Hand-over after the visit to a property company that runs gated housing estates. It can't fill its night shifts and wants a wheeled robot that patrols the paths alone, watches the entrances, notices overheating before there are flames, and lets the guard room speak and listen. It would take 30 a year.

**Patrol**
- 8 hours on one charge at 200 W average draw. The supply is 48 V, as their chargers are.
- It charges unattended, or by a lead. The battery comes out without taking covers off.
- 1.4 m/s on the level, ramps of up to 12 degrees, paving lips of 15 mm.
- It passes 800 mm doors and turns round on a 1,500 mm path.
- At most 1,700 mm tall and 110 kg, for their service van and its ramp.

**Sight**
- A camera view from at least 1,100 mm up, which can be turned through 300 degrees and 25 degrees upward while the robot stands still.
- Their mapping software is tied to one lidar: 90 mm across, 72 mm tall, four M4 threads in its base on a 60 mm circle. It needs a clear view all round.

**People and weather**
- Children will stand in its way. If it touches someone in front, it must stop before anything hard presses on them.
- It must stop short of 100 mm kerbs.
- A bystander behind it can stop it, and it must not restart by itself.
- One guard can push it away when it is dead, but passers-by must not be able to release it.
- It stays out in rain: IP55.

**Money**
- Build cost of at most 16,000 euros each, and no more than 20,000 euros for all tooling. The customer may change the look after two years, so tooling has to pay back on about 60 robots.

# The design

**1. What ramps and lips ask of the wheels**

My mass budget is 80 kg. Adding up the pieces gives about 97 kg, an estimate until one is weighed, so I work with 97.
- A 12 degree ramp takes 97 × 9.81 × sin 12° = 198 N, plus about 19 N of rolling drag. On two 250 mm wheels that is 217 × 0.125 / 2 = 13.6 N·m each.
- A 250 W, 3,000 rpm motor with a 25:1 planetary gearbox gives 250 / 314 × 25 × 0.9 = 18 N·m at 120 rpm, which is 1.57 m/s.
- On a 15 mm lip the driven wheels carry about 565 N at a lever of √(125² − 110²) = 59 mm, so 17 N·m each. Pushing both castors squarely onto it takes 386 × 40.6 / 47.5 = 330 N, or 21 N·m each. The peak is 35.
- Nose uphill on 12 degrees, a driven wheel carries about 380 N. With a shock factor of 3 that is about 1,140 N, 21 mm outside the outer 6204 bearing. The 20 mm C45 shaft sees 32 × 23,940 / (π × 20³) = 30 MPa.

**2. Turning round on a 1.5 m path**

Car steering with a 395 mm wheelbase and 35 degrees of lock sweeps a circle of about 2.0 m, so it loses. Two driven wheels at the tail and two castors in front turn the robot about the middle of its axle. The bumper's corner then sweeps a radius of 640 mm, a 1.28 m circle. Width over the wheel arches is 638 mm.

**3. Four wheels on uneven paving**

With castors fixed to the frame, a 15 mm lip leaves one hanging. The other takes the whole nose load, about 386 N, and the tall head jolts at each change-over. I hang both castors on a beam that rocks 3.9 degrees each way: 270 × tan 3.9° = 18 mm between them. Two springs centre it, and rubber buffers end its travel.

**4. A tall body on a slope**

I estimate the centre of mass at 380 mm up and 145 mm ahead of the axle.
- Nose down on 12 degrees, the driven wheels keep 36% of the weight and need a friction of 0.58, too much for wet paving. Nose uphill they keep 80% and need 0.26. Slopes from 6 degrees on are therefore taken nose uphill, both up and down.
- On the level the castors lift at 9.81 × 145 / 380 = 3.7 m/s². The drivers ramp at 1.5, and at less on slopes.
- If it still rears up, two rollers under the tail land at 15.8 degrees, before the covers do.

**5. Touching people, and edges**

- A stop from 1.4 m/s takes about 680 mm, which no bumper can give. Ultrasonic sensors slow the robot to 0.25 m/s near anything. It then needs 5 mm to switch, 5 mm of delay and 21 mm of ramp: 31 of the foam's 40 mm stroke.
- Braking at 2 m/s² would need a friction of 194 / (565 − 194 × 380 / 357) = 0.54, too much for wet paving. The ramp is therefore 1.5, which needs 0.35.
- Nose down on 8 degrees, even the gentlest ramp of 0.5 m/s² would need 181 / (560 − 181 × 380 / 357) = 0.49. Slopes are therefore taken nose uphill from 6 degrees on, where it needs 0.37; grip on wet paving is to be tested.
- Behind the foam, the shell bears on a steel hoop welded to the chassis.
- Laser sensors meet the ground 740 mm ahead of the castors, outside the tyres.
- The tail has no bumper. A radar and two drop sensors guard it, and reverse is limited to 0.3 m/s.
- Two stop buttons face backward: one 400 mm up on the base, for which one must stoop, and one at hand height, 800 mm up on the rear torso panel. Either trips a safety relay, and only a reset button behind the hatch starts the robot again. The brake release sits there too, in a locked box.

**6. Steel below, aluminium above**

The chassis is welded from 30 × 30 × 2 steel tube, with sleeves where bolts cross it. Carrying the weldment up to the neck would add mass high up, and every shelf would depend on weld distortion. Four 30 × 30 aluminium profiles, 835 mm long, carry the shelves instead, and their slots take the screws of the torso panels.

**7. A head that looks round while the robot stands**

- The lidar sits on top, with its upper 46 mm clear of the covers, and turns with the head. A ring encoder reports the angle. A fixed lidar would need a mast through the spindle, whose 25 mm bore carries the loom.
- Pan: I take 7 kg at a radius of 0.15 m. Reaching 60 degrees/s in 0.2 s then needs 0.8 N·m plus seal drag. A NEMA 23 stepper through 5:1 is rated at 3.
- Two 50 mm bearings sit 34 mm apart. A 150 N shove at the lidar's top, 386 mm above the upper one, loads the lower with 1,700 N and the upper with 1,850 N, against a static rating of about 11,800 N.
- Tilt: the two cameras weigh 0.41 kg. Even 20 mm out of balance they need only 0.08 N·m; the drive is rated at 0.8.
- Polycarbonate blocks heat rays, so the thermal camera looks through a germanium pane of its own.

**8. Rain outside, warm electronics inside**

Lip seals above and below and foam strips at the sides close the torso's panels, and a foam edge seal closes the dome. Fans draw air through louvres and filter mats in the arm pods; it leaves through the forearm pods. Two loudspeakers sit behind the forearm pods, and there are two microphones in the panels. Sealing the base as well would mean sealing round wheels and battery opening, so it sheds spray and drains through its floor.

**9. Covers for a tooling budget of 20,000 euros**

Injection moulds for shells over 600 mm wide would use up that sum alone. I form ABS sheet. Both base shells are cut from formings of one hollow tool, and one torso panel serves front and rear; in front, a rubber plug shuts the stop button's hole. With dome, belt, cap, neck and wheel guard that makes seven forming tools, plus one for the window. Small covers are printed and need none.

**10. Battery and leads**

- The 48 V, 46 Ah pack weighs 22.3 kg. It sits low, under a clamp bent up over it, and drops out through the floor on its own tray.
- Leads between tail and nose are tied to a shelf above the battery. From the base, the supply leads of the electronics climb on the right, and data and lamp leads on the left, through split grommets.
- The head loom ends on each side of a slip ring, so it doesn't twist.
- Each base shell slides 120 mm on the slack of its leads before they are unplugged.

**Making, at 30 a year**

- Chassis: sawn tube and laser-cut plate, welded in a jig and powder coated. The seats of the castor beam's bushes are reamed after welding.
- Panels, shelves, cradle, battery clamp: laser-cut sheet with simple bends.
- Shafts, housings, hubs, stubs: turned.
- Covers: vacuum formed ABS, which needs draft and trimmed edges.
- Pods, hatch, trims, wells: PA12 powder prints. Lenses: printed PETG.
- Bought: gearmotors with brake and encoder, wheels, castors, bearings, belts, slip ring, sensors, battery, drivers, computer.

**Assembly**

1. Weld and coat the chassis; fit castor beam, rollers and drive units built on the bench.
2. Fit power panels, posts, cable shelf, wheel guards and wheels.
3. Lower in the loaded shelves and the waist belt, then the pan unit and cap.
4. Screw on torso panels and pods. Build the head, lower the dome.
5. Lift in the battery. Fit the base shells last; each comes off alone after four screws.

**Check against the brief**

- 8 h at 48 V: met, 48 × 46 × 0.8 / 200 = 8.8 h with a pack that has aged to 80% capacity. One of 35 Ah would give 48 × 35 / 200 = 8.4 h when new and drained fully, and fall short once aged.
- 1.4 m/s: met, the drives reach 1.57 on the level and are held to 1.4.
- 12 degrees: met on torque. The price is that it backs down steep ramps slowly, and the control software enforces this.
- 15 mm lips: torque and beam travel suffice, but castors that meet a lip squarely from rest need a friction of 330 / 565 = 0.58, too much for wet paving. The driven wheels need 59 / 110 = 0.54 in their turn, and at an angle the free castors let the robot swing square to the lip. The control software therefore takes lips at 0.6 m/s, where 97 kg hold 17 J and raising the tail takes 565 × 0.015 = 8 J. Crossing with a run-up or at an angle is to be tested. Lips near walls or people are missed as yet: there the sensors slow it to 0.25 m/s, which leaves 3 J, and how it crosses has to be worked out.
- Door, path, height: met with 638, 1,280 and 1,500 mm. But beside a kerb drop the turn is missed as yet: the front drop sensors look about 1,090 mm ahead of the axle, past the path's edge, and bar forward drive. How it may turn there has to be worked out.
- 110 kg: met by the estimate of 97, though that is 17 over my own budget.
- Camera: met, tilt axis at 1,272 mm, 348 degrees round, 30 up.
- Lidar view: nothing stands round it, but the top cover hides its lower 26 mm; the lowest beams are to be tested. If any are cut off, the cover must come down or the lidar go up.
- Patrolling alone, watching entrances: lidar, cameras and computer fitted; navigation and night pictures to be tested.
- Overheating warning: camera fitted; detection to be tested.
- Speaking and listening: fitted; to be tested outdoors.
- Soft contact and kerbs: to be tested. From 0.25 m/s, 31 of 40 mm is enough on paper, but slowing to that from 1.4 takes about 660 mm. Whoever steps in closer is hit faster, so a lower speed near people has to be set. Kerbs are seen at 740 mm and a stop takes 680; the 60 mm left rests on an assumed 20 ms delay, which must be confirmed or the speed cut. Also, the bumper feels only what meets it between 70 and 110 mm up, so soft contact is missed above and below that. A radar like the tail's, which looks ahead and stops it short of people at any height, has to be worked out, and with it docking and passing 800 mm doors.
- Stop from behind: met, with no self-restart, by buttons 400 and 800 mm up.
- Pushing when dead: both brakes open by one locked-up knob; push force to be tested.
- Charging: met by lead. Unattended charging is missed as yet, and to be tested: the nose contacts are fitted, but the dock, which must reach over an 80 mm bumper, is still to be designed.
- Battery removal: met, but it needs a lift and a jack.
- IP55: torso and head to be tested; missed in the base. Its electrics must all be sealed to IP55; how they cool has to be worked out.
- Build cost and tooling: not costed. Pieces, forming tools, jig and trimming fixtures need quotes before release; over 60 robots, 20,000 euros is 333 each. Shared forming tools, the common torso panel, tool-free prints and bought drives are meant to keep both costs low.

The model below has no front radar, no dock and no sealing for most electrics in the base yet, nor a way over lips near walls and people. These four hold up its release, as do the turn beside kerbs, the speed near people and the costing.

design.py (build123d, millimetres) builds the pieces and their assembly, and ends with product, the parts list, where each made piece names the folder of its shop programs. Its other words: bodies: what moves as one, the first standing still; joins: how the copies of a body hold; joints: a tree, each at 0 in the pose drawn; after: joints that move first; holds_by: the pair that keeps a setting, or hand, or load; stops: copies that meet at the end of a range; couples: gears, screws, belts and cables; rolls: how it runs on the floor; springs: their two ends; cables: drawn only; order: each copy with the way it comes from, and how far; show: about six seconds of the product at work; along: threaded on before the wire is fixed; yearly: how many are made in a year; spec: the ratings, loads, sizes and flows of such a product; drives: what moves each axis; unit: two parts of one bought reducer or screw. Part 1 of 6:

FILE: design.py
"""Estate patrol robot. z is up, the torso's axis is x = y = 0, and it drives toward +y."""

import functools
import math

from build123d import *


UP = (Align.CENTER, Align.CENTER, Align.MIN)
DOWN = (Align.CENTER, Align.CENTER, Align.MAX)
SIDES = (-1, 1)
CLEAR = {3: 3.4, 4: 4.5, 5: 5.5, 6: 6.6, 8: 9}  # clearance holes, ISO 273
PITCH = {3: 0.5, 4: 0.7, 5: 0.8, 6: 1, 8: 1.25}
CLINCH_HOLE = 5.4  # for an M4 self-clinching nut
SHEET = 3  # aluminium panels and shelves
BOND, FILM, COAT = 0.15, 0.04, 0.1  # glue line; transfer tape; allowance on the free face of a formed piece

# ---------------------------------------------------------------- base covers
# Rows: height at nose and tail, height at the flanks, half width, half length, fullness of the plan.
BASE_ROWS = [(38, 38, 307, 384, 4.8), (113, 125, 305, 382, 4.8), (188, 212, 303, 380, 4.72), (263, 299, 301, 378, 4.56),
             (338, 386, 299, 376, 4.3), (348, 400, 298, 375, 4.25), (355, 413, 297, 372, 4.2), (361, 425, 296, 366, 4.15), (370, 437, 295, 356, 4.05),
             (385, 449, 291, 337, 3.9), (406, 458, 284, 308, 3.65), (430, 464, 274, 273, 3.3), (452, 467, 262, 237, 2.9), (469, 469, 249, 204, 2.5),
             (480, 480, 224, 184, 2.45), (492, 492, 194, 160, 2.4)]  # the nose repeats the tail
BASE_SPANS = ((0, 4), (4, 8), (8, 15))  # rows of the wall, the crease and the bonnet
BASE_WALL = 4
BASE_Z0, BASE_Z1 = 62, 470
WAIST_OPENING = (241.5, 196.5, 2.5)  # half width, half length, fullness; under the belt
# The joint between the shells leaves each wheel arch, runs forward and climbs over the shoulder, so that either shell slides off past the wheels.
BASE_SEAM, SEAM_R = [(-100, 275), (45, 290)], 20  # y, z of its corners
PILLAR_Y, FRONT_SCREW_ZS, REAR_SCREW_ZS, SHELL_HOLE, SHELL_WASHER_T = 20, (100, 195), (313, 375), 7, 1.2  # the shells' screws in each flank
SEAM, TAPE = 1.4, 2  # gap between two covers, and the foam tape that it squeezes
AXLE_Y, WHEEL_R, TRACK = -155, 125, 570
ARCH_R, FLARE_R, FLARE_ROOT, FLARE_X, FLARE_EDGE, FLARE_TAPER, FLARE_DRAFT, FLARE_BLEND = 130, 148, 250, 319, 8, 5, 1.3, 4.5
LENS_CORNERS = [(168, 119), (255, 113), (272, 226), (221, 224), (168, 174)]  # x, z
LENS_TRIM, LENS_TRIM_TURN = [(259.5, -329.5, 113), (274, -296, 226)], -32  # ends the lens's flange square to the wall
LENS_RECESS = 3
DIFFUSER_X = 185
TRIM_R = 3.5  # corners of routed openings
DIFFUSER_CORNERS = [(-193, 40), (193, 40), (161, 111), (-161, 111)]
SKIRT_CORNERS = [(186, 60), (250, 54), (316, 54), (316, 76), (186, 76)]  # x, z
GROOVE_Z, GROOVE_W, GROOVE_DEEP = 157, 2, 1
HATCH_W, HATCH_H, HATCH_Z = 174, 112, 244
PANEL_GAP, LAP = 0.5, 10  # round a let-in piece; its flange behind the shell
HATCH_Y, HATCH_LEAN, HINGE_X, HINGE_Y, HINGE_H, HATCH_OPENS = -378.5, 1.5, 99, 12, 50, 85
MAGNET_X, MAGNET_D, MAGNET_T, HATCH_SEAT, HINGE_PIN = -75, 8, 2, 4.85, 70
SCOOP_W, SCOOP_H, SCOOP_DEEP, SCOOP_HOOK = 54, 16, 17, 9  # finger scoop under the hatch
LAMP_AT, LAMP_TURN, LAMP_BOARD, LAMP_HOLES = (209, -346, 166), 24, (50, 60), 48
LAMP_ROOM, LAMP_WALL = 20, 2  # a headlamp's housing: depth behind the board's face, side wall
# Sensors on the right of the front shell: x, y, z, turn from straight ahead, lean
SONARS, DROP_SENSORS = [(100, -376.9, 285, 1.5, 1.7), (215, -357.5, 285, 25, 3.5), (297.4, -200, 285, 85, 1.8)], [(190, -364.6, 318, 16.3, 3.3)]
SONAR_D, DROP_AIM = 20, 31  # the drop sensors look 28 degrees down, and meet the ground outside the tyres, 740 ahead of the castors
# The foam gives half its depth, 40; a stop from 0.25 m/s takes 5 to switch, 5 in 20 ms and 21 on the ramp.
BUMPER_ROWS = [(70, 40), (82, 80), (106, 80), (110, 76)]  # z, depth at the nose; the chamfer below clears the foot of a 15 degree ramp
NOSE_Y, BUMPER_END, BUMPER_LEAD, BUMPER_HOLE = 383, -70, (305.9, -94, 82), 12
DOCK_W, DOCK_H, DOCK_Z, DOCK_FACE, DOCK_SEAT, DOCK_BACK, DOCK_PITCH = 120, 44, 296, -384, -380, -369, 64  # on the nose; the dock reaches over the bumper
LUG_W, LUG_DEEP, LUG_H = 28, 22, 16
NOSE_LUG, TAIL_CLIP = (60, 374.25), (60, -376.5)  # x, y of the wall behind each on the right
FORK_ROOT, FORK_L, FORK_T, FORK_PLAY = 4.5, 15, 2, 0.3  # the tail clip's lower jaw
STOP_AT, STOP_LEAN, STOP_HOLE = (0, -314, 401.8), 35.2, 22.3  # seat, lean from upright, hole to IEC 60947-5-1

# ---------------------------------------------------------------- torso covers
COVER_WALL, COVER_EDGE = 3, 5
BELT_Z0, TORSO_Z0, TORSO_Z1, CAP_Z1 = BASE_Z1 + 2, 493, 1094, 1122
BELT_ROWS = ((460, 253, 208), (505, 249, 204))  # z, half width, half depth
TORSO_ROWS = [(TORSO_Z0, 247, 202), (TORSO_Z1, 232, 198)]  # depth
CAP_ROWS = ((TORSO_Z1, 232, 198), (CAP_Z1, 216, 182))
TORSO_N, TORSO_DRAFT, BELT_N = 2.65, 3, 2.5
# Lip seals behind the panels' edges: depth under the skin, height over the seam. Free, a lip stands 2.5 further out
BELT_LIP = [(4, 0), (12, 0), (12, 1.5), (5.5, 1.5), (4.2, 6), (4.2, 10), (2.7, 10), (2.7, 6)]
CAP_LIP = [(3.5, 0), (2.7, -2), (2.7, -5.2), (4.2, -5.2), (4.2, -2), (5.2, 0), (9.7, 8), (8, 8)]
WAIST_LIP = [(3, 10), (3, 2.5), (6, -0.3), (11, -0.3), (11, 1.2), (6.6, 1.2), (4.5, 3.2), (4.5, 10)]  # in the belt; the base shells slide in under it
SIDE_LAP, SIDE_LAP_T = 7, 1.5  # the side seal's wings behind both panels
WELL_X, WELL_D, WELL_ZS, WELL_LEAN = 196, 23, (556, 833, 1075), 12
CHEST_Z, CHEST_FLOOR, CHEST_HOLE = 1005, 176, 58
DISH_FLOOR_D, DISH_SLOPE, DISH_DROP = 74, 45, 8
MIC_Z, MIC_HOLE, MIC_FLOOR, MIC_FLOOR_D = 523, 12, 197, 20
PANEL_STOP_Z = 800  # the second stop button, at hand height
# Rows: z, x of the outer face, half width.
ARM_ROWS = ((878, 263, 46), (895, 265, 48), (950, 265, 49), (1000, 264, 48), (1028, 263, 46), (1046, 260, 40), (1057, 252, 30))
FOREARM_ROWS = ((613, 259, 29), (625, 266, 38), (650, 269, 43), (710, 269, 46), (770, 268, 46), (795, 267, 45), (818, 262, 42), (845, 261, 41), (874, 261, 41))
POD_MIDDLE = 215
POD_WALL, POD_BOSS_D, POD_BOSS_Y = 2.5, 12, 24
POD_GAP, POD_TAPE, POD_LAND = 3, 4, 5  # foam tape under a pod's rim, which is turned in to carry it
LOUVRE, LOUVRE_PITCH, LOUVRE_COUNT, LOUVRE_DEEP, BAFFLE_X, BAFFLE_Z = (46, 5), 10, 7, 7, 249, 1010
ARM_SCREW_ZS, FOREARM_SCREW_ZS = (903, 1024), (655, 845)
FAN_Z, SPEAKER_Z, VENT_D, VENT_Y, VENT_PITCH = 964, 739, 28, 21, 36
BELT_OPENING, BELT_GAP, BELT_SCREWS = [(160, 120), (90, 160)], 2, [(x, y) for x in (-60, 60) for y in (-176, 176)]
FILTER, FILTER_SEATS = (76, 80, 10), ((FAN_Z, 232), (SPEAKER_Z, 238))  # seats: z, x
COLLAR, COLLAR_WEB = (70, 80, 25), 10
PLATEAU_R, PLATEAU_Z, PLATEAU_HOLE, CAP_POST_R, CAP_POST_L = 124, 1132, 84, 110, 35

# ---------------------------------------------------------------- head covers
PAN = 21
DOME_PROFILE = [(213, 1130), (211, 1175), (207, 1225), (202, 1263), (187, 1317), (163, 1362), (130, 1399), (96, 1422), (66, 1436)]  # r, z
DOME_Z0, DOME_Z1 = 1155, 1422
RIM_PROFILE = [(216, 1120), (213.5, 1175), (205, 1184)]  # r, z
BAND_Z0, BAND_Z1, BAND_T, BAND_SLOT_DEEP, BAND_TURN = 1180, 1263, 3, 1.3, 29
BAND_SLOTS, BAND_SLOT_W, BAND_SLOT_H = (52, 68, 102, 118, 152, 168), 18, 64  # degrees from the window
WINDOW_EDGE, WINDOW_R = [(113, 1178), (103, 1280), (80, 1380)], 15  # half width, z
EYE_Z, PORT_X, PORT_D = 1282, -61, 74
WINDOW_T, WINDOW_BACK = 2.5, -85
CROWN_R, CROWN_Z1 = 51, 1454
NECK_PROFILE = [(136, 1115), (139, 1147), (197, 1147), (207, 1154), (208, 1176)]  # r, z of the underside
NECK_Z0, NECK_Z1 = 1125, 1166
NECK_SEAL_H, NECK_SEAL_T, NECK_SEAL_GRIP = 9, 5.3, 1.5  # edge seal between neck pan and dome
LIDAR_D, LIDAR_H, HEIGHT = 90, 72, 1500

# ---------------------------------------------------------------- chassis
TUBE, TUBE_WALL, TUBE_R, RAIL_X = 30, 2, 3, 196
SLEEVES = {8: (12, 1.5), 5: (8, 1)}  # tube and wall of the sleeve that keeps a bolt from crushing the square tube
INNER_X, OUTER_X = RAIL_X - TUBE / 2, RAIL_X + TUBE / 2
FLOOR_Z, FLOOR_T, UPRIGHT_L = 61, 2, 120
FLOOR_TOP = FLOOR_Z + FLOOR_T
LOW_Z = FLOOR_TOP + TUBE / 2
HIGH_Z = LOW_Z + TUBE + UPRIGHT_L
CHASSIS_TOP = HIGH_Z + TUBE / 2
LOW_Y0, LOW_Y1, HIGH_Y0 = -330, 135, -275
WING_X, WING_Y0, TAIL_EDGE = 298, -16, [(140, -371), (195, -364), (238, -345), (266, -314), (274, -296)]
CASTOR_X, CASTOR_Y, CASTOR_D, CASTOR_H, CASTOR_TRAIL, CASTOR_PLATE, CASTOR_HOLES = 135, 240, 125, 155, 38, (100, 85), (80, 60)
BEAM_L, BEAM_W, BEAM_T, BEAM_ROCK, PIVOT_Z, PIVOT_D, BOSS_D, BUSH_D = 430, 104, 4, 3.9, 185, 16, 26, 18
PIVOT_LUG_T, PIVOT_LUG_W, PIVOT_GAP = 6, 70, 107
PIVOT_SPAN = PIVOT_GAP + 2 * PIVOT_LUG_T
HIGH_Y1 = CASTOR_Y + PIVOT_SPAN / 2 + TUBE
BEAM_TOP = CASTOR_H + BEAM_T
SPRING_OD, SPRING_WIRE, SPRING_COILS, SPRING_FREE, SPRING_L = 30, 3, 6, 74, HIGH_Z - TUBE / 2 - BEAM_TOP
BATTERY, BATTERY_Y, TRAY_T, TRAY_H, PAD_T, PAD_X, CLAMP_W, CLAMP_T, CLAMP_RISE = (330, 205, 239), -6, 2, 36, 15, 135, 40, 4, 57
TRAY_BOSS_D, TRAY_BOSS_H, TRAY_BOSS_TAP, TRAY_SCREW_PITCH = 14, 25, 14, 110
PLUG_L = 9
BUFFER_ACCESS = 12  # in the upper wall of the rail, so that the screw clamps the lower wall alone
BAY_PLAN, BAY_Y, BAY_SEAL, BAY_GROMMET_D = (294, 370.5, 4.75), 131, (10, 6), 12  # roof of the castor bay: half width, length, fullness; its back wall
BAY_NOTCH = 20  # the bumper's lead trails through it as the front shell slides off
FOOT_T, FOOT_BOLT_YS = 10, (-125, 90)
DRIVER_PANEL_YS, POWER_PANEL_YS = (-260, -160), (165, 315)  # bolts in the upper rails
SERVICE_Y, SERVICE_W, SERVICE_H, SERVICE_Z = -328, 132, 56, 274
SERVICE_HOLES = ((-44, 22.3), (0, 22.3), (44, 20.2))  # x, diameter: reset button, key switch, charging socket
FUSE_W, FUSE_Y1, FUSE_Z0, FUSE_Z, FUSE_SCREWS = 164, -280, 186, 210, [(-45, -298), (45, -298)]
FUSE_HOLES = ((-50, 12.2), (0, 12.2), (25, 16.2), (50, 16.2))  # x, diameter: breaker, brake release, converter fuse, charge fuse
BREAKER = (51, 38, 42)
# A locked box behind the hatch covers breaker, brake release and fuses: x of its sides, z of its foot and top, depth, wall.
BOX_XS, BOX_ZS, BOX_DEEP, BOX_WALL = (-64, 70), (187, 255), 28, 3
BOX_SILL, BOX_BACK_Z, BOX_BACK_T, BOX_SCREWS = 199.6, 222, 2, [(-14, 227), (38, 227)]
LID_GAP, LID_HINGE_X, KNUCKLE_D, LID_PIN, LID_OPENS = 0.4, 64, 7, (3, 60), 95
LOCK_AT, LOCK_D, LOCK_FLATS, LOCK_L, LOCK_PLUG, LOCK_SQUARE, LOCK_TURN = (-25, 228), 16, 13.5, 16, 11, 6, 90  # cam lock M16 x 1
CAM, CAM_GRIP, CAM_SLOT = (30, 13, 2), LOCK_L + 0.2, 4.5
# Anti-tip rollers, let into the floor's tail. They stand 52 clear of the ground and land at 15.8 degrees, before the covers do.
ROLLER_X, ROLLER_Y, ROLLER_Z, ROLLER_D, ROLLER_W, ROLLER_LUG_T = 115, -353, 72, 40, 32, 4
TAIL_DROP, TAIL_DROP_D, TAIL_DROP_AIM = (240, -320), 18, 52  # these look down and outward through the floor, and meet the ground just outside the tyres
# Bumper bar: half width, length and fullness of its outer edge; it starts so many degrees from the x axis.
BAR_PLAN, BAR_START, BAR_W, BAR_T, BAR_Z, BAR_PAD = (299, 376, 4.9), 22, 25, 4, 95, (15, 3)
STAY_X, STAY_W, STAY_FOOT = 100, 32, 17
PILLAR_TUBE, PILLAR_L, OUTRIGGER_VENT = (20, 1.5, 2.5), 330, 4  # side, wall, corner
RIVET_NUT_HOLE, RIVET_NUT_HEAD, RIVET_NUT_BODY, RIVET_NUT_NECK = 7, (10, 1), (6.9, 12), (5.6, 6.5)  # M5: diameter and length
WALL_LEAN = math.degrees(math.atan2(BASE_ROWS[0][2] - BASE_ROWS[1][2], BASE_ROWS[1][1] - BASE_ROWS[0][1]))  # of the flanks, which the pillars follow
DIN_Y, DIN_L, DIN_SCREW_XS = 235, 360, (-171, 171)

# ---------------------------------------------------------------- wheel drive; z runs outward from the gearbox's flange
GEAR_RATIO, GEAR_SIDE, GEAR_PILOT, GEAR_PCD, GEAR_SHAFT = 25, 60, 50, 70, 14  # 60 mm planetary gearbox flange
GEAR_Z, MOTOR_Z, BRAKE_Z, ENCODER_Z = -72, -160, -189, -205  # where each ends
DRIVE_SOCKETS = (-140, -175, -197)  # motor, brake, encoder
LEVER_Z, LEVER_T, LEVER_HUB, LEVER_R, RELEASE_PULL = -187, 3, 44, 50, 16  # hand release of the brake, and the stroke of its knob
BRACKET, BRACKET_RISE, BRACKET_BORE_DEEP = (160, 120, 10), 5, 5.5
UPRIGHT_PITCH, BRACKET_BOLT_ZS = 130, (-15, 50)
HOUSING_PCD, WHEEL_PCD = 84, 64
BEARING_Z, BEARING_W, CLIP_Z, SEAL_Z = 32, 14, 60, 64  # two 6204
# Turned contours: each diameter starts at its z; the last number is where the piece ends.
HOUSING_OUT, HOUSING_IN = [(5, 49.97), (10, 100), (18, 60), 72], [(5, 41), (BEARING_Z, 46.99), 72]  # seat 47 K7
HOUSING_GROOVE = (CLIP_Z, 1.85, 49.5)  # z, width, diameter: DIN 472 47
SHAFT_OUT = [(4, 28), (BEARING_Z, 20.01), (CLIP_Z, 19.98), 86]  # seat 20 k6
SHAFT_SOCKET, SHAFT_TAP, RELIEF_Z, RELIEF_D = 23, 20, 23, 6
KEY_W, KEY_L, KEY_Z, KEY_SEAT, KEY_TOP = 6, 20, 73, 6.5, 12.8  # DIN 6885 for a 20 shaft
GEAR_KEY_W, GEAR_KEY_TOP = 5, 9.3  # DIN 6885 for a 14 shaft
HUB_OUT, HUB_IN = [(CLIP_Z, 30), (73, 84), (82, 39.95), 87], [(CLIP_Z, 20), 87]
HUB_FACE, HUB_WASHER_T, RIM_T, RIM_D, TYRE_W = 82, 5, 7, 196, 52
GUARD_R, GUARD_Z0, GUARD_Z1, GUARD_DRAFT = 134, HOUSING_OUT[2][0] + COAT, 84, 3
PIN_OUT = [(-3, 22), (0, 15.96), PIVOT_SPAN + 4]
PIN_GROOVE = (PIVOT_SPAN + 0.8, 1.1, 15.2)  # DIN 471 16, with room for the scatter of the welded lugs
BOSS_OUT = [(-BEAM_W / 2, BOSS_D), BEAM_W / 2]
CONTACT_OUT, CONTACT_FLATS, CONTACT_FLAT_L = [(-28, 6), (0, 28), 8], 24, 4.5
STUD_WASHER_T, STUD_NUT_H, STUD_LUG_T, STUD_LUG_RISE, STUD_LUG_L = 1.6, 5.2, 1, 16, 12

# ---------------------------------------------------------------- torso frame
POST, POST_Y, POST_Z0, POST_Z1, POST_TAP = 30, 60, CHASSIS_TOP + FOOT_T, 1088, 22  # 30 x 30 profile, slot 8
SLOT_W, SLOT_LIP, SLOT_DEEP, SLOT_ROOM, POST_CORE = 8.2, 2.2, 9, 16.5, 6.8
DECK_Z, SHELF_ZS, FLANGE_H, FLANGE_SCREW = TORSO_Z0 - COVER_WALL, (680, 850), 28, 15  # upper faces
CABLE_Z, CABLE_WINDOW, CABLE_BAR_Y, TIE_PITCH = 392, (300, 100), 132, 20
SHELF_TOPS = (CABLE_Z, DECK_Z, *SHELF_ZS)
POST_HOLES = [z + FLANGE_SCREW - POST_Z0 for z in SHELF_TOPS]  # these set each shelf's height
DECK_CORNERS, SHELF_CORNERS = [(170, 125), (95, 186)], [(170, 120), (140, 145)]
RISERS, RISER_D = [(-120, 105), (120, 105)], 40
SIDE_Z0, SIDE_Z1, SIDE_W, SIDE_SCREW_ZS = 630, 1040, 144, (645, 1025)
FAN_HOLES, SPEAKER_HOLES = 71.5, 63
TOP_T = 6
TOP_Z = POST_Z1 + TOP_T
BOARD, BOARD_AT, BOARD_HOLES, BOARD_LIFT, PCB_T = (110, 80), (80, -88), (100, 70), 7, 1.6
# Plugs on the interface board: x, y, poles.
BOARD_PLUGS = {"supply": (-36, 32, 2), "switch": (-22, 32, 2), "router": (-10, 32, 2), "amplifier": (2, 32, 2), "head": (16, 32, 3), "computer": (32, 32, 3),
               "tail lamps": (-37, -32, 2), "headlamps": (-26, -32, 2), "left fan": (-15, -32, 2), "right fan": (-4, -32, 2), "pan": (12, -32, 4), "tilt": (30, -32, 4),
               "encoder": (44, 0, 4)}
LAMP_PADS = (-16, 16)  # x of the wire pads on a lamp board
MOUNT_H = 15  # rubber mounts under the computer
# Boxed units: length, width, height, screws, sockets on top.
UNITS = {"Motor driver": (120, 80, 36, 4, 7), "Computer": (210, 150, 62, 4, 7), "Inertial unit": (44, 40, 22, 2, 1), "Amplifier": (100, 55, 26, 2, 6),
         "Network switch": (100, 62, 26, 2, 6), "Router": (90, 64, 28, 2, 2), "Stepper driver": (84, 54, 24, 2, 4), "Loom block": (76, 44, 26, 2, 5),
         "Head hub": (110, 50, 26, 2, 4), "Head block": (76, 44, 26, 2, 4), "Tail radar": (56, 24, 40, 2, 3)}
EAR, EAR_T, SOCKET = 12, 2, (11, 13, 7)
UNIT_SEATS = {"Motor driver": [(-85, -205), (85, -205)], "Computer": [(0, -35)], "Inertial unit": [(0, -125)], "Amplifier": [(0, 20)], "Tail radar": [(0, -350)],
              "Network switch": [(-85, -92)], "Router": [(-108, 10)], "Stepper driver": [(108, 10), (0, 105)], "Loom block": [(0, 0)], "Head hub": [(0, 56)], "Head block": [(0, 108)]}
AERIALS, MODULE_DEEP, MODULE_POLES, MODULE_ROW, DIN_H = [(-34, 20), (34, 20)], 85, (-32, -11, 11, 32), 22, 7.5
BATTERY_SOCKETS = [(x, -46) for x in (-125, 0, 40)]  # power, wake line, CAN
# Modules on the 35 mm rail (EN 60715): x, width, height.
MODULES = {"Contactor": (-138, 45, 86), "Precharge relay": (-101, 23, 70), "Safety relay": (-52, 68, 100), "Charge relay": (8, 45, 70), "Terminal block": (56, 44, 48),
           "Converter 24 V": (101, 40, 100), "Converter 12 V": (144, 40, 100)}

# ---------------------------------------------------------------- head pan
HEAD_Z = 1150  # underside of the head plate
PAN_LOW, PAN_HIGH, PAN_BEARING_W, PAN_PCD, SPINDLE_PCD, SPINDLE_TAP = 1074, 1108, 12, 104, 62, 11  # two 6910
PAN_HOUSING_OUT, PAN_HOUSING_IN = [(1070, 85.9), (TOP_Z, 120), (TOP_Z + 8, 86), 1126], [(1070, 66), (PAN_LOW, 71.99), 1126]  # seat 72 K7
PAN_GROOVE = (PAN_HIGH + PAN_BEARING_W, 2.65, 75)  # DIN 472 72
SPACER_OUT, SPACER_IN = [(PAN_LOW + PAN_BEARING_W, 71.9), PAN_HIGH], [(PAN_LOW + PAN_BEARING_W, 66), PAN_HIGH]
SPINDLE_OUT = [(1026, 39.98), (1066, 50.01), (PAN_HIGH + PAN_BEARING_W, 55), (1130, 80), (HEAD_Z, 39.8), HEAD_Z + 2.5]  # seat 50 k6
SPINDLE_IN = [(1026, 25), HEAD_Z + 2.5]
SPINDLE_FLAT = (1065, 19)  # ends at z, from the axis
SPINDLE_GROOVE = (PAN_LOW - 2.15, 2.15, 47)  # DIN 471 50
HANGER_L, MOTOR_PLATE_T, HANGERS = 60, 5, [(x, y) for x in (-72, 100) for y in (-46, 46)]
MOTOR_PLATE_TOP = POST_Z1 - HANGER_L
READER_L, READER_SCREWS = 20, [(-58, -14), (-58, 14)]
RING_R, READER, READER_GAP, READER_HOLE, READER_WASHER_T = 40.75, (25, 35, 10), 0.5, 6, 1  # the holes let the reader shift 1.5 each way, onto a gap gauge
SLIP_D, SLIP_L, SLIP_FLANGE, SLIP_FLANGE_T, SLIP_PCD = 56, 55, 80, 3, 68
RING_Z = MOTOR_PLATE_TOP + READER_L
NEMA23, NEMA17 = (56.4, 47.14, 38.1), (42.3, 31, 22)  # side, hole pitch, pilot
PAN_MOTOR_L, TILT_MOTOR_L = 76, 40
# Belt stages: pitch, teeth of the small pulley, the large one and the belt, width, tooth depth, pitch line over the land, back.
PAN_STAGE, TILT_STAGE = (3, 18, 90, 125, 9, 1.2, 0.38, 0.8), (2, 15, 60, 140, 6, 0.75, 0.25, 0.4)
PULLEY_HUB, PULLEY_FLANGE = 7, 1
PAN_RANGE, TILT_RANGE = 348, (-10, 30)

# ---------------------------------------------------------------- inside the head, which looks along -y
HEAD_PLATE_D, HEAD_TOP = 388, HEAD_Z + SHEET
NECK_SCREW_R, DOME_TURNS, DOME_SCREW_Z = 182, (-152, -102, 102, 152), 1200
TILT_Y, TILT_Z = -122, EYE_Z - 10  # close behind the port and below it, so that the thermal camera sees through it at both ends of the tilt
CRADLE_X, CRADLE_FRONT, CRADLE_BACK, CAMERA_H, ZOOM_X, CAMERA_HOLES = 98, -24, 35, 54, 55, 36
CHEEK_X, CHEEK_T, CHEEK_R, CHEEK_TAP, CHEEK_BORE, TILT_BEARING = 104, 8, 28, 10, 18, (8, 22, 7)  # self-aligning 108, which bears the error of the bent ears
TILT_SEAT, STOP_PIN_SEAT = TILT_BEARING[1] - 0.01, 3.97  # seat 22 K7; press fit
DRIVE_FEET, IDLE_FEET = (-18, 55, 100), (-18, 55)  # screws under each cheek, from the tilt axis
DOWEL_YS, DOWEL, DOWEL_SEAT, DOWEL_HOLE = (-4, 42), (3, 10), (2.97, 9), 3.1  # pressed into a cheek, and a slip fit in the head plate
TILT_MOTOR_DROP, TILT_SLIDE, STUB_PCD, STOP_PIN_R, HOME_AT = 38, 4, 20, 21, (22, -10)
STUB_PILOT, STUB_FLOAT = 8, 1  # the drive side locates the cradle, and the idle side floats
STUB_HEAD = [(-2.5, STUB_PILOT - 0.03), (0, 28), (4, 11)]
IDLE_STUB_OUT = STUB_HEAD + [(CHEEK_X - CRADLE_X - STUB_FLOAT, 7.99), 14]
DRIVE_STUB_OUT = STUB_HEAD + [(CHEEK_X - CRADLE_X, 7.99), 31]
STUB_FLAT = (15, 3.5)  # starts at z, from the axis
MAST_D, MASTS, MAST_TAP, LIDAR_PLATE_D, LIDAR_PLATE_T, LIDAR_PCD = 10, [(x, y) for x in (-48, 48) for y in (-22, 22)], 10, 124, 4, 60
LIDAR_Z = HEIGHT - LIDAR_H
MAST_L = LIDAR_Z - LIDAR_PLATE_T - HEAD_TOP
PANE_Y, PANE_D, PANE_T = -162, 70, 2
BREATHER = (-75, 0)


# ================================================================ outer bodies
def oval(a, b, n, turn):
    """The point of a full oval (2 an ellipse, 6 nearly square) at that angle."""
    c, s = math.cos(turn), math.sin(turn)
    r = (abs(c) ** n + abs(s) ** n) ** (-1 / n)
    return a * r * c, b * r * s


def ring(points):
    return Wire([Edge.make_spline(points, periodic=True, parameters=list(range(len(points) + 1)))])


def sunk(grid, depth, closed=True):
    """Rows of points, each moved so far into the surface that they span; the first and last row stay level."""
    out = []
    for i, row in enumerate(grid):
        below, above, moved = grid[max(i - 1, 0)], grid[min(i + 1, len(grid) - 1)], []
        for k, p in enumerate(row):
            before, after = (row[k - 1], row[(k + 1) % len(row)]) if closed else (row[max(k - 1, 0)], row[min(k + 1, len(row) - 1)])
            along, rise = (sum((v.normalized() for v in (p - a, b - p) if v.length), Vector()) for a, b in ((before, after), (below[k], above[k])))
            normal = along.cross(rise).normalized()
            if i in (0, len(grid) - 1):
                normal = Vector(normal.X, normal.Y, 0) / (normal.X**2 + normal.Y**2)
            moved.append(p - normal * depth)
        out.append(moved)
    return out


def slab(z0, z1, y0=-1000, y1=1000):
    return Solid.make_box(2000, y1 - y0, z1 - z0, Plane((-1000, y0, z0)))


def prism(sketch, y0=-500, y1=-290):
    """An outline in x and z, drawn out along y."""
    return Solid.extrude(Plane.XZ.offset(-y1) * sketch.face(), (0, y0 - y1, 0))


def outline(corners, radius, grow=0.0):
    with BuildSketch() as shape:
        Polygon(*corners, align=None)
        fillet(shape.vertices(), radius)
        if grow:
            offset(amount=grow)
    return shape.sketch


@functools.cache
def base_body(depth=0.0):
    """The base's skin, or the surface that lies so deep under it."""
    turns = [math.tau * (k / 64 + 0.25) for k in range(64)]
    grid = [[Vector(*oval(a, b, n, t), z + (flank - z) * abs(math.cos(t)) ** 3) for t in turns] for z, flank, a, b, n in BASE_ROWS]
    rings = [ring(row) for row in sunk(grid, depth)]
    wall, crease, bonnet = (Shell.make_loft(rings[first:last + 1]).face() for first, last in BASE_SPANS)
    return Solid(Shell([Face(rings[0]), wall, crease, bonnet, Face(rings[-1])])).fix()


def arch(radius, draft=0.0):
    """Round above the axle and straight below it, in y and z."""
    lean = math.radians(draft)
    knees = [Vector(AXLE_Y + s * radius * math.cos(lean), WHEEL_R + radius * math.sin(lean)) for s in SIDES]
    feet = [Vector(p.X + s * (p.Y - 20) * math.tan(lean), 20) for s, p in zip(SIDES, knees)]
    with BuildSketch() as shape:
        with BuildLine():
            ThreePointArc(knees[1], (AXLE_Y, WHEEL_R + radius), knees[0])
            Polyline(knees[0], *feet, knees[1])
        make_face()
    return shape.sketch


def flare(side, depth=0.0):
    face = Pos(side * (FLARE_X - depth), 0, BASE_Z0) * Rot(0, -side * FLARE_DRAFT, 0) * Pos(0, 0, -BASE_Z0)
    with BuildPart() as body:
        with BuildSketch(Plane.YZ.offset(side * FLARE_ROOT)):
            add(arch(FLARE_R - depth, FLARE_DRAFT))
        with BuildSketch(Plane(face * Plane.YZ.location)):
            add(arch(FLARE_R - depth - (FLARE_X - depth - FLARE_ROOT) * math.tan(math.radians(FLARE_TAPER)), FLARE_DRAFT))
        loft(ruled=True)
        fillet(body.faces().sort_by(Axis.X)[-1 if side > 0 else 0].edges(), FLARE_EDGE - depth)
    return body.part


def lens_outline(side, grow=0.0):
    return outline([(side * x, z) for x, z in LENS_CORNERS][::side], TRIM_R, grow)


def hatch_outline():
    """The door's opening, with the mouth of the finger scoop under it."""
    low = HATCH_Z - HATCH_H / 2
    right = [(SCOOP_W / 2 - 5, low - SCOOP_H), (SCOOP_W / 2, low), (HATCH_W / 2, low), (HATCH_W / 2, low + HATCH_H)]
    return outline(right + [(-x, z) for x, z in right[::-1]], TRIM_R)


def diffuser_outline(grow=0.0):
    return outline(DIFFUSER_CORNERS, TRIM_R, grow)


def seam_outline(grow):
    """All that lies behind the joint between the base shells, in y and z."""
    top = TORSO_Z0 + SEAM_R
    return outline([(-500, 0), (AXLE_Y, 0), (AXLE_Y, WHEEL_R), *BASE_SEAM, (BASE_SEAM[-1][0], top), (-500, top)], SEAM_R, grow)


def across(sketch, turn=0):
    """An outline in y and z, drawn out through both flanks."""
    return Solid.extrude(Plane.YZ.offset(-400) * sketch.face(), (800, 0, 0)).rotate(Axis.Z, turn)


def waist_opening():
    """Squares off the top edge of the base shells."""
    edge = [oval(*WAIST_OPENING, math.tau * (k + 1) / 32) for k in range(33)]
    with BuildSketch() as shape:
        with BuildLine():
            for k in range(0, len(edge) - 1, 2):
                ThreePointArc(*edge[k:k + 3])
        make_face()
    return shape.sketch


def between(rows, z):
    """The sizes at z, on the straight line through two rows."""
    (z0, *low), (z1, *high) = rows
    return [u + (v - u) * (z - z0) / (z1 - z0) for u, v in zip(low, high)]


def torso_plan(a, b, turn):
    """A point of the torso's plan. Each half leans in from the seam for draft."""
    x, y = oval(a, b, TORSO_N, turn)
    return x * (1 - abs(y) / a * math.tan(math.radians(TORSO_DRAFT))), y


def belt_plan(a, b, turn):
    return oval(a, b, BELT_N, turn)


def lid_body(plan, rows, z0, z1, depth):
    """An oval body with a rounded top edge, or what lies so deep inside it."""
    grid = [[Vector(*plan(*between(rows, z), math.tau * k / 48), z) for k in range(48)] for z in (z0, z1 - COVER_EDGE)]
    arcs = []
    for skin, centre in zip(grid[1], sunk(grid, COVER_EDGE)[1]):
        out, lean = (skin - centre).normalized(), math.acos(COVER_EDGE / (skin - centre).length)
        turns = [lean + (math.pi / 2 - lean) * k / 4 for k in range(5)]
        arcs.append([centre + (out * math.cos(t) + Vector(0, 0, math.sin(t))) * (COVER_EDGE - depth) for t in turns])
    rings = [ring(list(row)) for row in (sunk(grid, depth)[0], *zip(*arcs))]
    return Solid(Shell([Face(rings[0]), Shell.make_loft(rings[:2], True).face(), Shell.make_loft(rings[1:]).face(), Face(rings[-1])])).fix()


def torso_section(z, depth, whole):
    """The torso's outline at z; the rear half alone runs on past the seam."""
    lean = math.tan(math.radians(TORSO_DRAFT))
    grid = [[Vector(*torso_plan(*between(TORSO_ROWS, level), math.pi * (1 + k / 32)), level) for k in range(-1, 34)] for level in (z, z + 1)]
    points = [Vector(p.X, p.Y * (0 < k < 32), z) for k, p in enumerate(sunk(grid, depth, closed=False)[0][1:-1])]
    back = Edge.make_spline(points, parameters=list(range(len(points))))
    if whole:
        return Wire([back, back.rotate(Axis.Z, 180)])
    beyond = [Vector(p.X + math.copysign(30 * lean, p.X), 30, z) for p in (points[-1], points[0])]
    return Wire([back, *Wire.make_polygon([points[-1], *beyond, points[0]], close=False).edges()])


@functools.cache
def torso_body(depth=0.0, whole=False):
    return Solid.make_loft([torso_section(z, depth, whole) for z in (TORSO_Z0 - 30, TORSO_Z1 + 30)], ruled=True)


def dish(depth=0.0):
    """The hollow round the chest camera; it opens further downward."""
    slope = math.tan(math.radians(DISH_SLOPE))
    with BuildPart() as hollow:
        for out in (-depth, 40):
            with BuildSketch(Plane.XZ.offset(CHEST_FLOOR + out)):
                wide, low = (DISH_FLOOR_D / 2 + out * rise + depth * math.hypot(1, rise) for rise in (slope, slope + DISH_DROP / 11))
                with Locations((0, CHEST_Z - (low - wide) / 2)):
                    Ellipse(wide, (low + wide) / 2)
        loft(ruled=True)
    return hollow.part


def dimple(depth=0.0):
    """The small hollow round the microphone, with a slope of 45 degrees."""
    floor, deep = MIC_FLOOR_D / 2 + depth * (math.sqrt(2) - 1), 10
    return Solid.make_cone(floor, floor + deep, deep, Plane((0, depth - MIC_FLOOR, MIC_Z), z_dir=(0, -1, 0)))


@functools.cache
def pod_body(rows, depth=0.0):
    """A pod on the +x flank: a full oval in plan, most of it sunk in the torso."""
    spine = Edge.make_spline([Vector(x, wide, z) for z, x, wide in rows])
    steps = [spine @ (k / 20) for k in range(21)]
    low, high = rows[0][0], rows[-1][0]
    levels = [(low + depth + (p.Z - low) * (1 - 2 * depth / (high - low)), p.X - depth - POD_MIDDLE, p.Y - depth) for p in steps]
    return Solid.make_loft([ring([Vector(*oval(a, b, 5, math.tau * k / 32), z) + Vector(POD_MIDDLE, 0, 0) for k in range(32)]) for z, a, b in levels])


def walled(outer, inner, z0, z1):
    """The wall between two bodies, open at both levels."""
    faces = [(body & slab(z0, z1)).faces() for body in (outer, inner)]
    ends = [group.filter_by(Plane.XY).sort_by(Axis.Z) for group in faces]
    rims = [Face(a.outer_wire(), [b.outer_wire()]) for a, b in zip(*ends)]
    return Solid(Shell([f for group, flat in zip(faces, ends) for f in group if f not in flat] + rims)).fix()


@functools.cache
def dome_body(depth=0.0):
    """The head's skin, or the surface that lies so deep under it."""
    line = Edge.make_spline([Vector(r, 0, z) for r, z in DOME_PROFILE])
    points = [line @ (k / 16) + (line % (k / 16)).cross(Vector(0, 1, 0)) * depth for k in range(17)]
    with BuildPart() as body:
        with BuildLine() as profile:
            Spline(*points)
            Polyline(points[-1], (0, 0, points[-1].Z), (0, 0, points[0].Z), points[0])
        revolve(Face(profile.wire()), Axis.Z)
    return body.part.solid().rotate(Axis.Z, 90)


def dome_radius(z, depth=0.0):
    """Radius and lean (degrees) of the head's skin at z."""
    line = Edge.make_spline([Vector(r, 0, h) for r, h in DOME_PROFILE])
    low, high = 0.0, 1.0
    for _ in range(30):
        mid = (low + high) / 2
        low, high = (mid, high) if (line @ mid).Z < z else (low, mid)
    lean = math.atan2(-(line % mid).X, (line % mid).Z)
    return (line @ mid).X - depth / math.cos(lean), math.degrees(lean)


def lathed(points):
    """A solid of revolution about z through (r, z)."""
    return Solid.revolve(Face(Wire.make_polygon([(r, 0, z) for r, z in points])), 360, Axis.Z)


def capped(profile, depth=0.0, rounds=()):
    """The body inside a profile of (r, z) that rises, or inside the surface that lies so deep under it. rounds: the corners that are rounded."""
    points = [Vector(r, z) for r, z in profile]
    normals = [(b - a).normalized().rotate(Axis.Z, 90) for a, b in zip(points, points[1:])]
    moved = [p + (m + n) * (depth / (1 + m.dot(n))) for p, m, n in zip(points, normals[:1] + normals, normals + normals[-1:])]
    with BuildPart() as body:
        with BuildSketch(Plane.YZ) as section:
            Polygon((0, moved[0].Y), *((p.X, p.Y) for p in moved), (0, moved[-1].Y), align=None)
            if rounds:
                fillet([section.vertices().sort_by_distance(moved[k])[0] for k in rounds], COVER_EDGE - depth)
        revolve(axis=Axis.Z)
    return body.part.solid()


def rod(d, start, way, length):
    return Solid.make_cylinder(d / 2, length, Plane(start, z_dir=way))


def dock_outline(grow=0.0):
    return outline([(x * DOCK_W / 2, DOCK_Z + z * DOCK_H / 2) for x, z in ((-1, -1), (1, -1), (1, 1), (-1, 1))], 12, grow)


def window_outline(grow=0.0):
    right, left = WINDOW_EDGE, [(-x, z) for x, z in WINDOW_EDGE[::-1]]
    with BuildSketch() as shape:
        with BuildLine():
            ThreePointArc(*right)
            Line(right[-1], left[0])
            ThreePointArc(*left)
            Line(left[-1], right[0])
        make_face()
        fillet(shape.vertices(), WINDOW_R)
        if grow:
            offset(amount=grow)
    return shape.sketch


# ================================================================ shared features
def circle_of(diameter, count, start=0):
    return [(diameter / 2 * math.cos(t), diameter / 2 * math.sin(t)) for t in (math.radians(start + 360 * k / count) for k in range(count))]


def square_of(x, y=None, at=(0, 0)):
    return [(at[0] + i * x / 2, at[1] + j * (x if y is None else y) / 2) for i in SIDES for j in SIDES]


def contour(steps, inside=False, edge=0.5):
    """The (r, z) line of a stepped diameter, with a lead-in on each outer edge."""
    *seats, end = steps
    way, points = -1 if inside else 1, []
    for k, (z0, d) in enumerate(seats):
        z1, r = seats[k + 1][0] if k + 1 < len(seats) else end, d / 2
        proud = [not 0 <= j < len(seats) or way * (d - seats[j][1]) > 4 * edge for j in (k - 1, k + 1)]
        points += [(r - way * edge, z0), (r, z0 + edge)] if proud[0] else [(r, z0)]
        points += [(r, z1 - edge), (r - way * edge, z1)] if proud[1] else [(r, z1)]
    return points


def turned(outside, inside=None, edge=0.5):
    bore = contour(inside, True)[::-1] if inside else [(0, outside[-1]), (0, outside[0][0])]
    return lathed(contour(outside, edge=edge) + bore)


def annulus(inner, outer, z0, z1):
    return lathed([(inner / 2, z0), (outer / 2, z0), (outer / 2, z1), (inner / 2, z1)])


def drilled(d, depth, mouth=None):
    """A blind hole down from z = 0, with the drill's point; mouth: (diameter, depth) of a wider start."""
    start = [(mouth[0] / 2, 0), (mouth[0] / 2, -mouth[1]), (d / 2, -mouth[1])] if mouth else [(d / 2, 0)]
    return lathed([(0, 0), *start, (d / 2, -depth), (0, -depth - 0.3 * d)])


def tapped(d, depth):
    return drilled(d - PITCH[d], depth + 3 * PITCH[d], (d, depth))


def folded(points, thickness):
    """The edge of a bent sheet, from its middle line; bends have an inner radius of one thickness."""
    with BuildSketch() as edge:
        with BuildLine():
            FilletPolyline(*points, radius=1.5 * thickness)
        trace(line_width=thickness)
    return edge.sketch


def holes(points, d):
    """Cuts round holes in the sketch that is being drawn."""
    with Locations(*points):
        Circle(d / 2, mode=Mode.SUBTRACT)


def at(point, axis=(0, 0, 1), x=None):
    """A place whose z runs along axis."""
    return Location(Plane(point, x_dir=x, z_dir=axis))


def unit_holes(name, seats=None):
    length, width, _, screws, _ = UNITS[name]
    rows = (-width / 2 + 12, width / 2 - 12) if screws == 4 else (0,)
    return [(x + s * (length + EAR) / 2, y + v) for x, y in seats or UNIT_SEATS[name] for s in SIDES for v in rows]


def socket_x(name, k):
    length, _, _, _, count = UNITS[name]
    return (k - (count - 1) / 2) * min((length - 16) / max(count - 1, 1), 24)


def pitch_radius(stage, teeth):
    return stage[0] * teeth / math.tau


def centres(stage):
    """The distance between the pulleys that the belt's length gives."""
    small, large = (pitch_radius(stage, n) for n in stage[1:3])
    c = stage[0] * stage[3] / 2
    for _ in range(30):
        lean = math.asin((large - small) / c)
        c = (stage[0] * stage[3] - math.pi * (small + large) - 2 * lean * (large - small)) / (2 * math.cos(lean))
    return c


def pulley_length(stage):
    return PULLEY_HUB + 2 * PULLEY_FLANGE + stage[4] + 1


def flank_seat(side, z):
    """On the base's skin over a pillar; z points outward, and y up the wall."""
    lean, (foot, _, wide, _, _) = math.radians(WALL_LEAN), BASE_ROWS[0]
    return at((side * (wide - (z - foot) * math.tan(lean)), PILLAR_Y, z), (side * math.cos(lean), 0, math.sin(lean)), (0, side, 0))


def shell_screws(zs):
    return [flank_seat(side, z) for side in SIDES for z in zs]


def pillar_place(side, z=FLOOR_TOP):
    """On a pillar's axis, at its foot or at that height."""
    return Pos(-side * (BASE_WALL + COAT + RIVET_NUT_HEAD[1] + PILLAR_TUBE[0] / 2), 0, 0) * flank_seat(side, z)


def lamp(side):
    """The face of a tail lamp's board; z points at the lens."""
    return Location((side * LAMP_AT[0], *LAMP_AT[1:]), (0, 0, side * LAMP_TURN)) * Rot(90, 0, 0)


def sensor_seats(rows):
    """On the front shell's skin, from its -x side to its +x side; z points outward."""
    return [Location((s * x, y, z), (0, 0, s * turn)) * Rot(90 - lean, 0, 0) for s in SIDES for x, y, z, turn, lean in rows[::s]]


def module_poles(name):
    rows = MODULES[name][1] // MODULE_ROW
    return [((k - (rows - 1) / 2) * MODULE_ROW, y) for k in range(rows) for y in MODULE_POLES]


PAN_MOTOR_X = centres(PAN_STAGE)
TILT_MOTOR = (centres(TILT_STAGE) * math.cos(math.radians(TILT_MOTOR_DROP)), -centres(TILT_STAGE) * math.sin(math.radians(TILT_MOTOR_DROP)))
PILLAR_HOLES = [((pillar_place(1).inverse() * flank_seat(1, z)).position.Y, RIVET_NUT_HOLE) for z in FRONT_SCREW_ZS + REAR_SCREW_ZS]
OUTRIGGER_L = pillar_place(1, HIGH_Z).position.X - PILLAR_TUBE[0] / 2 - OUTER_X
TAIL_DROPS = [(s * TAIL_DROP[0], TAIL_DROP[1]) for s in SIDES]
TRAY_SCREWS = square_of(2 * INNER_X - TRAY_BOSS_D, TRAY_SCREW_PITCH, (0, BATTERY_Y))
BAY_GROMMET = (232, 298)  # for the headlamps' lead
HATCH = Location((0, HATCH_Y, HATCH_Z), (-HATCH_LEAN, 0, 0))
STOP = Location(STOP_AT, (STOP_LEAN, 0, 0))
STOP_WAY = (0, -math.sin(math.radians(STOP_LEAN)), math.cos(math.radians(STOP_LEAN)))
# Square to the torso panel, which leans in a little toward its top.
PANEL_STOP = at((0, -between(TORSO_ROWS, PANEL_STOP_Z)[1], PANEL_STOP_Z), (0, TORSO_Z0 - TORSO_Z1, TORSO_ROWS[0][2] - TORSO_ROWS[1][2]))


# ================================================================ chassis: 30 x 30 x 2 tube and plate, MIG welded
def tube(length, section=(TUBE, TUBE_WALL, TUBE_R)):
    """Square tube along y, from y = 0."""
    side, wall, corner = section
    with BuildPart() as bar:
        with BuildSketch(Plane.XZ):
            RectangleRounded(side, side, corner)
            RectangleRounded(side - 2 * wall, side - 2 * wall, corner - wall, mode=Mode.SUBTRACT)
        extrude(amount=-length)
    return bar.part


SLEEVE_HOLE = {d: outside + 0.1 for d, (outside, _) in SLEEVES.items()}
UPPER_RAIL_HOLES = [(y - HIGH_Y0, d) for ys, d in ((FOOT_BOLT_YS, SLEEVE_HOLE[8]), ((CASTOR_Y,), CLEAR[6]), (DRIVER_PANEL_YS + POWER_PANEL_YS, SLEEVE_HOLE[5])) for y in ys]
UPRIGHT_HOLES = [(WHEEL_R + z - LOW_Z - TUBE / 2, SLEEVE_HOLE[8]) for z in BRACKET_BOLT_ZS]
CROSS_HOLES = [(INNER_X / 2, 6)]  # vents the closed tube


def drilled_tube(length, bores):
    with BuildPart() as bar:
        add(tube(length))
        for y, d in bores:
            with Locations((0, y, 0)):
                Hole(d / 2)
    return bar.part


def make_lower_rail():
    return tube(LOW_Y1 - LOW_Y0)


def make_upper_rail():
    with BuildPart() as rail:
        add(drilled_tube(HIGH_Y1 - HIGH_Y0, UPPER_RAIL_HOLES))
        with Locations((0, CASTOR_Y - HIGH_Y0, 0)):
            Cylinder(BUFFER_ACCESS / 2, TUBE, align=UP, mode=Mode.SUBTRACT)
    return rail.part


def make_cross_tube():
    return drilled_tube(2 * INNER_X, CROSS_HOLES)


def make_upright():
    return drilled_tube(UPRIGHT_L, UPRIGHT_HOLES)


def sleeve(outside, wall):
    """Plug welded at both ends, and dressed flush."""
    with BuildPart() as piece:
        Cylinder(outside / 2, TUBE, align=DOWN)
        Hole(outside / 2 - wall)
    return piece.part


def make_large_sleeve():
    return sleeve(*SLEEVES[8])


def make_small_sleeve():
    return sleeve(*SLEEVES[5])


def make_floor():
    """Closes the belly round the wheel guards and the rollers; the battery goes in through it."""
    guard, edge, front = OUTER_X + GUARD_Z0 - 3, TAIL_EDGE[0][1], ROLLER_Y + ROLLER_D / 2 + 1
    near, far = (ROLLER_X + s * (ROLLER_W / 2 + 1) for s in SIDES)
    half = [(near, edge), (near, front), (far, front), (far, edge), *TAIL_EDGE, (guard, TAIL_EDGE[-1][1]), (guard, WING_Y0), (WING_X, WING_Y0), (WING_X, LOW_Y1)]
    with BuildPart() as floor:
        with BuildSketch() as plan:
            Polygon(*half, *((-x, y) for x, y in half[::-1]), align=None)
            fillet(plan.vertices(), 5)
            holes(TRAY_SCREWS, CLEAR[6])
            holes(unit_holes("Tail radar"), CLINCH_HOLE)
            holes(TAIL_DROPS, TAIL_DROP_D + 0.5)
            with Locations((0, BATTERY_Y)):
                RectangleRounded(2 * (INNER_X - TRAY_BOSS_D), BATTERY[1] + 10, 3, mode=Mode.SUBTRACT)
            holes(square_of(300, 100, (0, -220)), 8)  # drains
        extrude(amount=FLOOR_T)
    return floor.part


def make_pillar():
    """Stands on the floor behind each flank, and takes the screws of both shells in rivet nuts."""
    with BuildPart() as pillar:
        with Locations((0, -1, 0)):
            add(tube(PILLAR_L + 1, PILLAR_TUBE))
        split(bisect_by=Plane.ZX.rotated((WALL_LEAN, 0, 0)))
        for y, d in PILLAR_HOLES:
            add(rod(d, (0, y, 0), (0, 0, 1), PILLAR_TUBE[0]), mode=Mode.SUBTRACT)
    return pillar.part


def make_outrigger():
    """Ties a pillar to the upper rail."""
    with BuildPart() as outrigger:
        add(tube(OUTRIGGER_L + 1, PILLAR_TUBE))
        split(bisect_by=Plane((0, OUTRIGGER_L, 0), z_dir=Vector(0, 1, 0).rotate(Axis.X, WALL_LEAN)), keep=Keep.BOTTOM)
        with Locations((0, OUTRIGGER_L / 2, 0)):
            Hole(OUTRIGGER_VENT / 2)
    return outrigger.part

def make_bumper_bar():
    """A hoop behind the bumper. Its ends are welded to the front uprights, and two stays hold its middle."""
    (a, b, n), heel = BAR_PLAN, RAIL_X - 6
    outer, inner = ([oval(a - inset, b - inset, n, math.radians(start + (180 - 2 * start) * k / 24)) for k in range(25)] for inset, start in ((0, BAR_START), (BAR_W, BAR_START + 5)))
    with BuildPart() as bar:
        with BuildSketch():
            with BuildLine():
                for edge in (outer, inner):
                    for k in range(0, len(edge) - 1, 2):
                        ThreePointArc(*edge[k:k + 3])
                for side, end in zip(SIDES, (-1, 0)):
                    Polyline(outer[end], (side * (OUTER_X - TUBE_R), LOW_Y1), (side * heel, LOW_Y1), (side * heel, LOW_Y1 + 10), inner[end])
            make_face()
        extrude(amount=BAR_T)
    return bar.part


def make_bumper_stay():
    """Drawn in y and z, from the front cross tube down to the bumper bar."""
    top, foot, front = CHASSIS_TOP - 5, BAR_Z + BAR_T, BAR_PLAN[1] - 3
    with BuildPart() as stay:
        with BuildSketch():
            Polygon((HIGH_Y1, top), (HIGH_Y1, CHASSIS_TOP - TUBE), (front - STAY_FOOT, foot), (front, foot), (HIGH_Y1 + STAY_W, top - 12), (HIGH_Y1 + STAY_W - 12, top), align=None)
        extrude(amount=BAR_T)
    return stay.part


def make_pivot_lug():
    top = CHASSIS_TOP - 6 - PIVOT_Z
    with BuildPart() as lug:
        with BuildSketch() as shape:
            Polygon((-PIVOT_LUG_W / 2, top), (-PIVOT_LUG_W / 2, top - 26), (-14, -17), (14, -17), (PIVOT_LUG_W / 2, top - 26), (PIVOT_LUG_W / 2, top), align=None)
            fillet(shape.vertices(), 6)
            holes([(0, 0)], PIVOT_D)
        extrude(amount=PIVOT_LUG_T)
    return lug.part


def make_roller_lug():
    """Two of these, welded to the floor and the rear cross tube, carry an anti-tip roller."""
    foot, front = FLOOR_TOP - ROLLER_Z, LOW_Y0 - ROLLER_Y
    with BuildPart() as lug:
        with BuildSketch() as shape:
            Polygon((-13, foot), (front, foot), (front, foot + TUBE - 4), (-13, 11), align=None)
            fillet(shape.vertices().sort_by_distance((-13, 11, 0))[0], 8)
            holes([(0, 0)], CLEAR[8])
        extrude(amount=ROLLER_LUG_T)
    return lug.part


def make_battery_tray():
    """Screwed on from below: with the robot rolled onto a lift, a jack lowers the battery on it, and no cover comes off."""
    wide = BATTERY[1] / 2 + 1.5 + TRAY_T / 2
    with BuildPart() as tray:
        with BuildSketch(Plane.YZ):
            add(folded([(-wide, TRAY_H), (-wide, TRAY_T / 2), (wide, TRAY_T / 2), (wide, TRAY_H)], TRAY_T))
        extrude(amount=BATTERY[0] / 2 - 5, both=True)
        with BuildSketch():
            RectangleRounded(2 * INNER_X + 8, BATTERY[1] - 10, 6)
        extrude(amount=TRAY_T)
        with Locations(*((x, y - BATTERY_Y) for x, y in TRAY_SCREWS)):
            Hole(CLEAR[6] / 2)
    return tray.part


def make_tray_boss():
    """Takes a tray screw, and keeps the battery from sliding sideways."""
    with BuildPart() as boss:
        Cylinder(TRAY_BOSS_D / 2, TRAY_BOSS_H, align=UP)
        with Locations(at((0, 0, 0), (0, 0, -1))):
            add(tapped(6, TRAY_BOSS_TAP), mode=Mode.SUBTRACT)
    return boss.part


def make_battery_clamp():
    """Bent up over the battery; its feet stand on the foot bars."""
    leg, foot, top = INNER_X - CLAMP_T, CLAMP_T / 2, CLAMP_RISE + CLAMP_T / 2
    half = [(OUTER_X, foot), (leg, foot), (leg, top)]
    with BuildPart() as clamp:
        with BuildSketch(Plane.XZ):
            add(folded([(-x, z) for x, z in half] + half[::-1], CLAMP_T))
        extrude(amount=CLAMP_W / 2, both=True)
        with Locations((-RAIL_X, 0), (RAIL_X, 0)):
            Hole(CLEAR[6] / 2)
    return clamp.part


def make_battery_pad():
    with BuildPart() as pad:
        with BuildSketch():
            RectangleRounded(50, CLAMP_W - 4, 4)
        extrude(amount=PAD_T)
    return pad.part
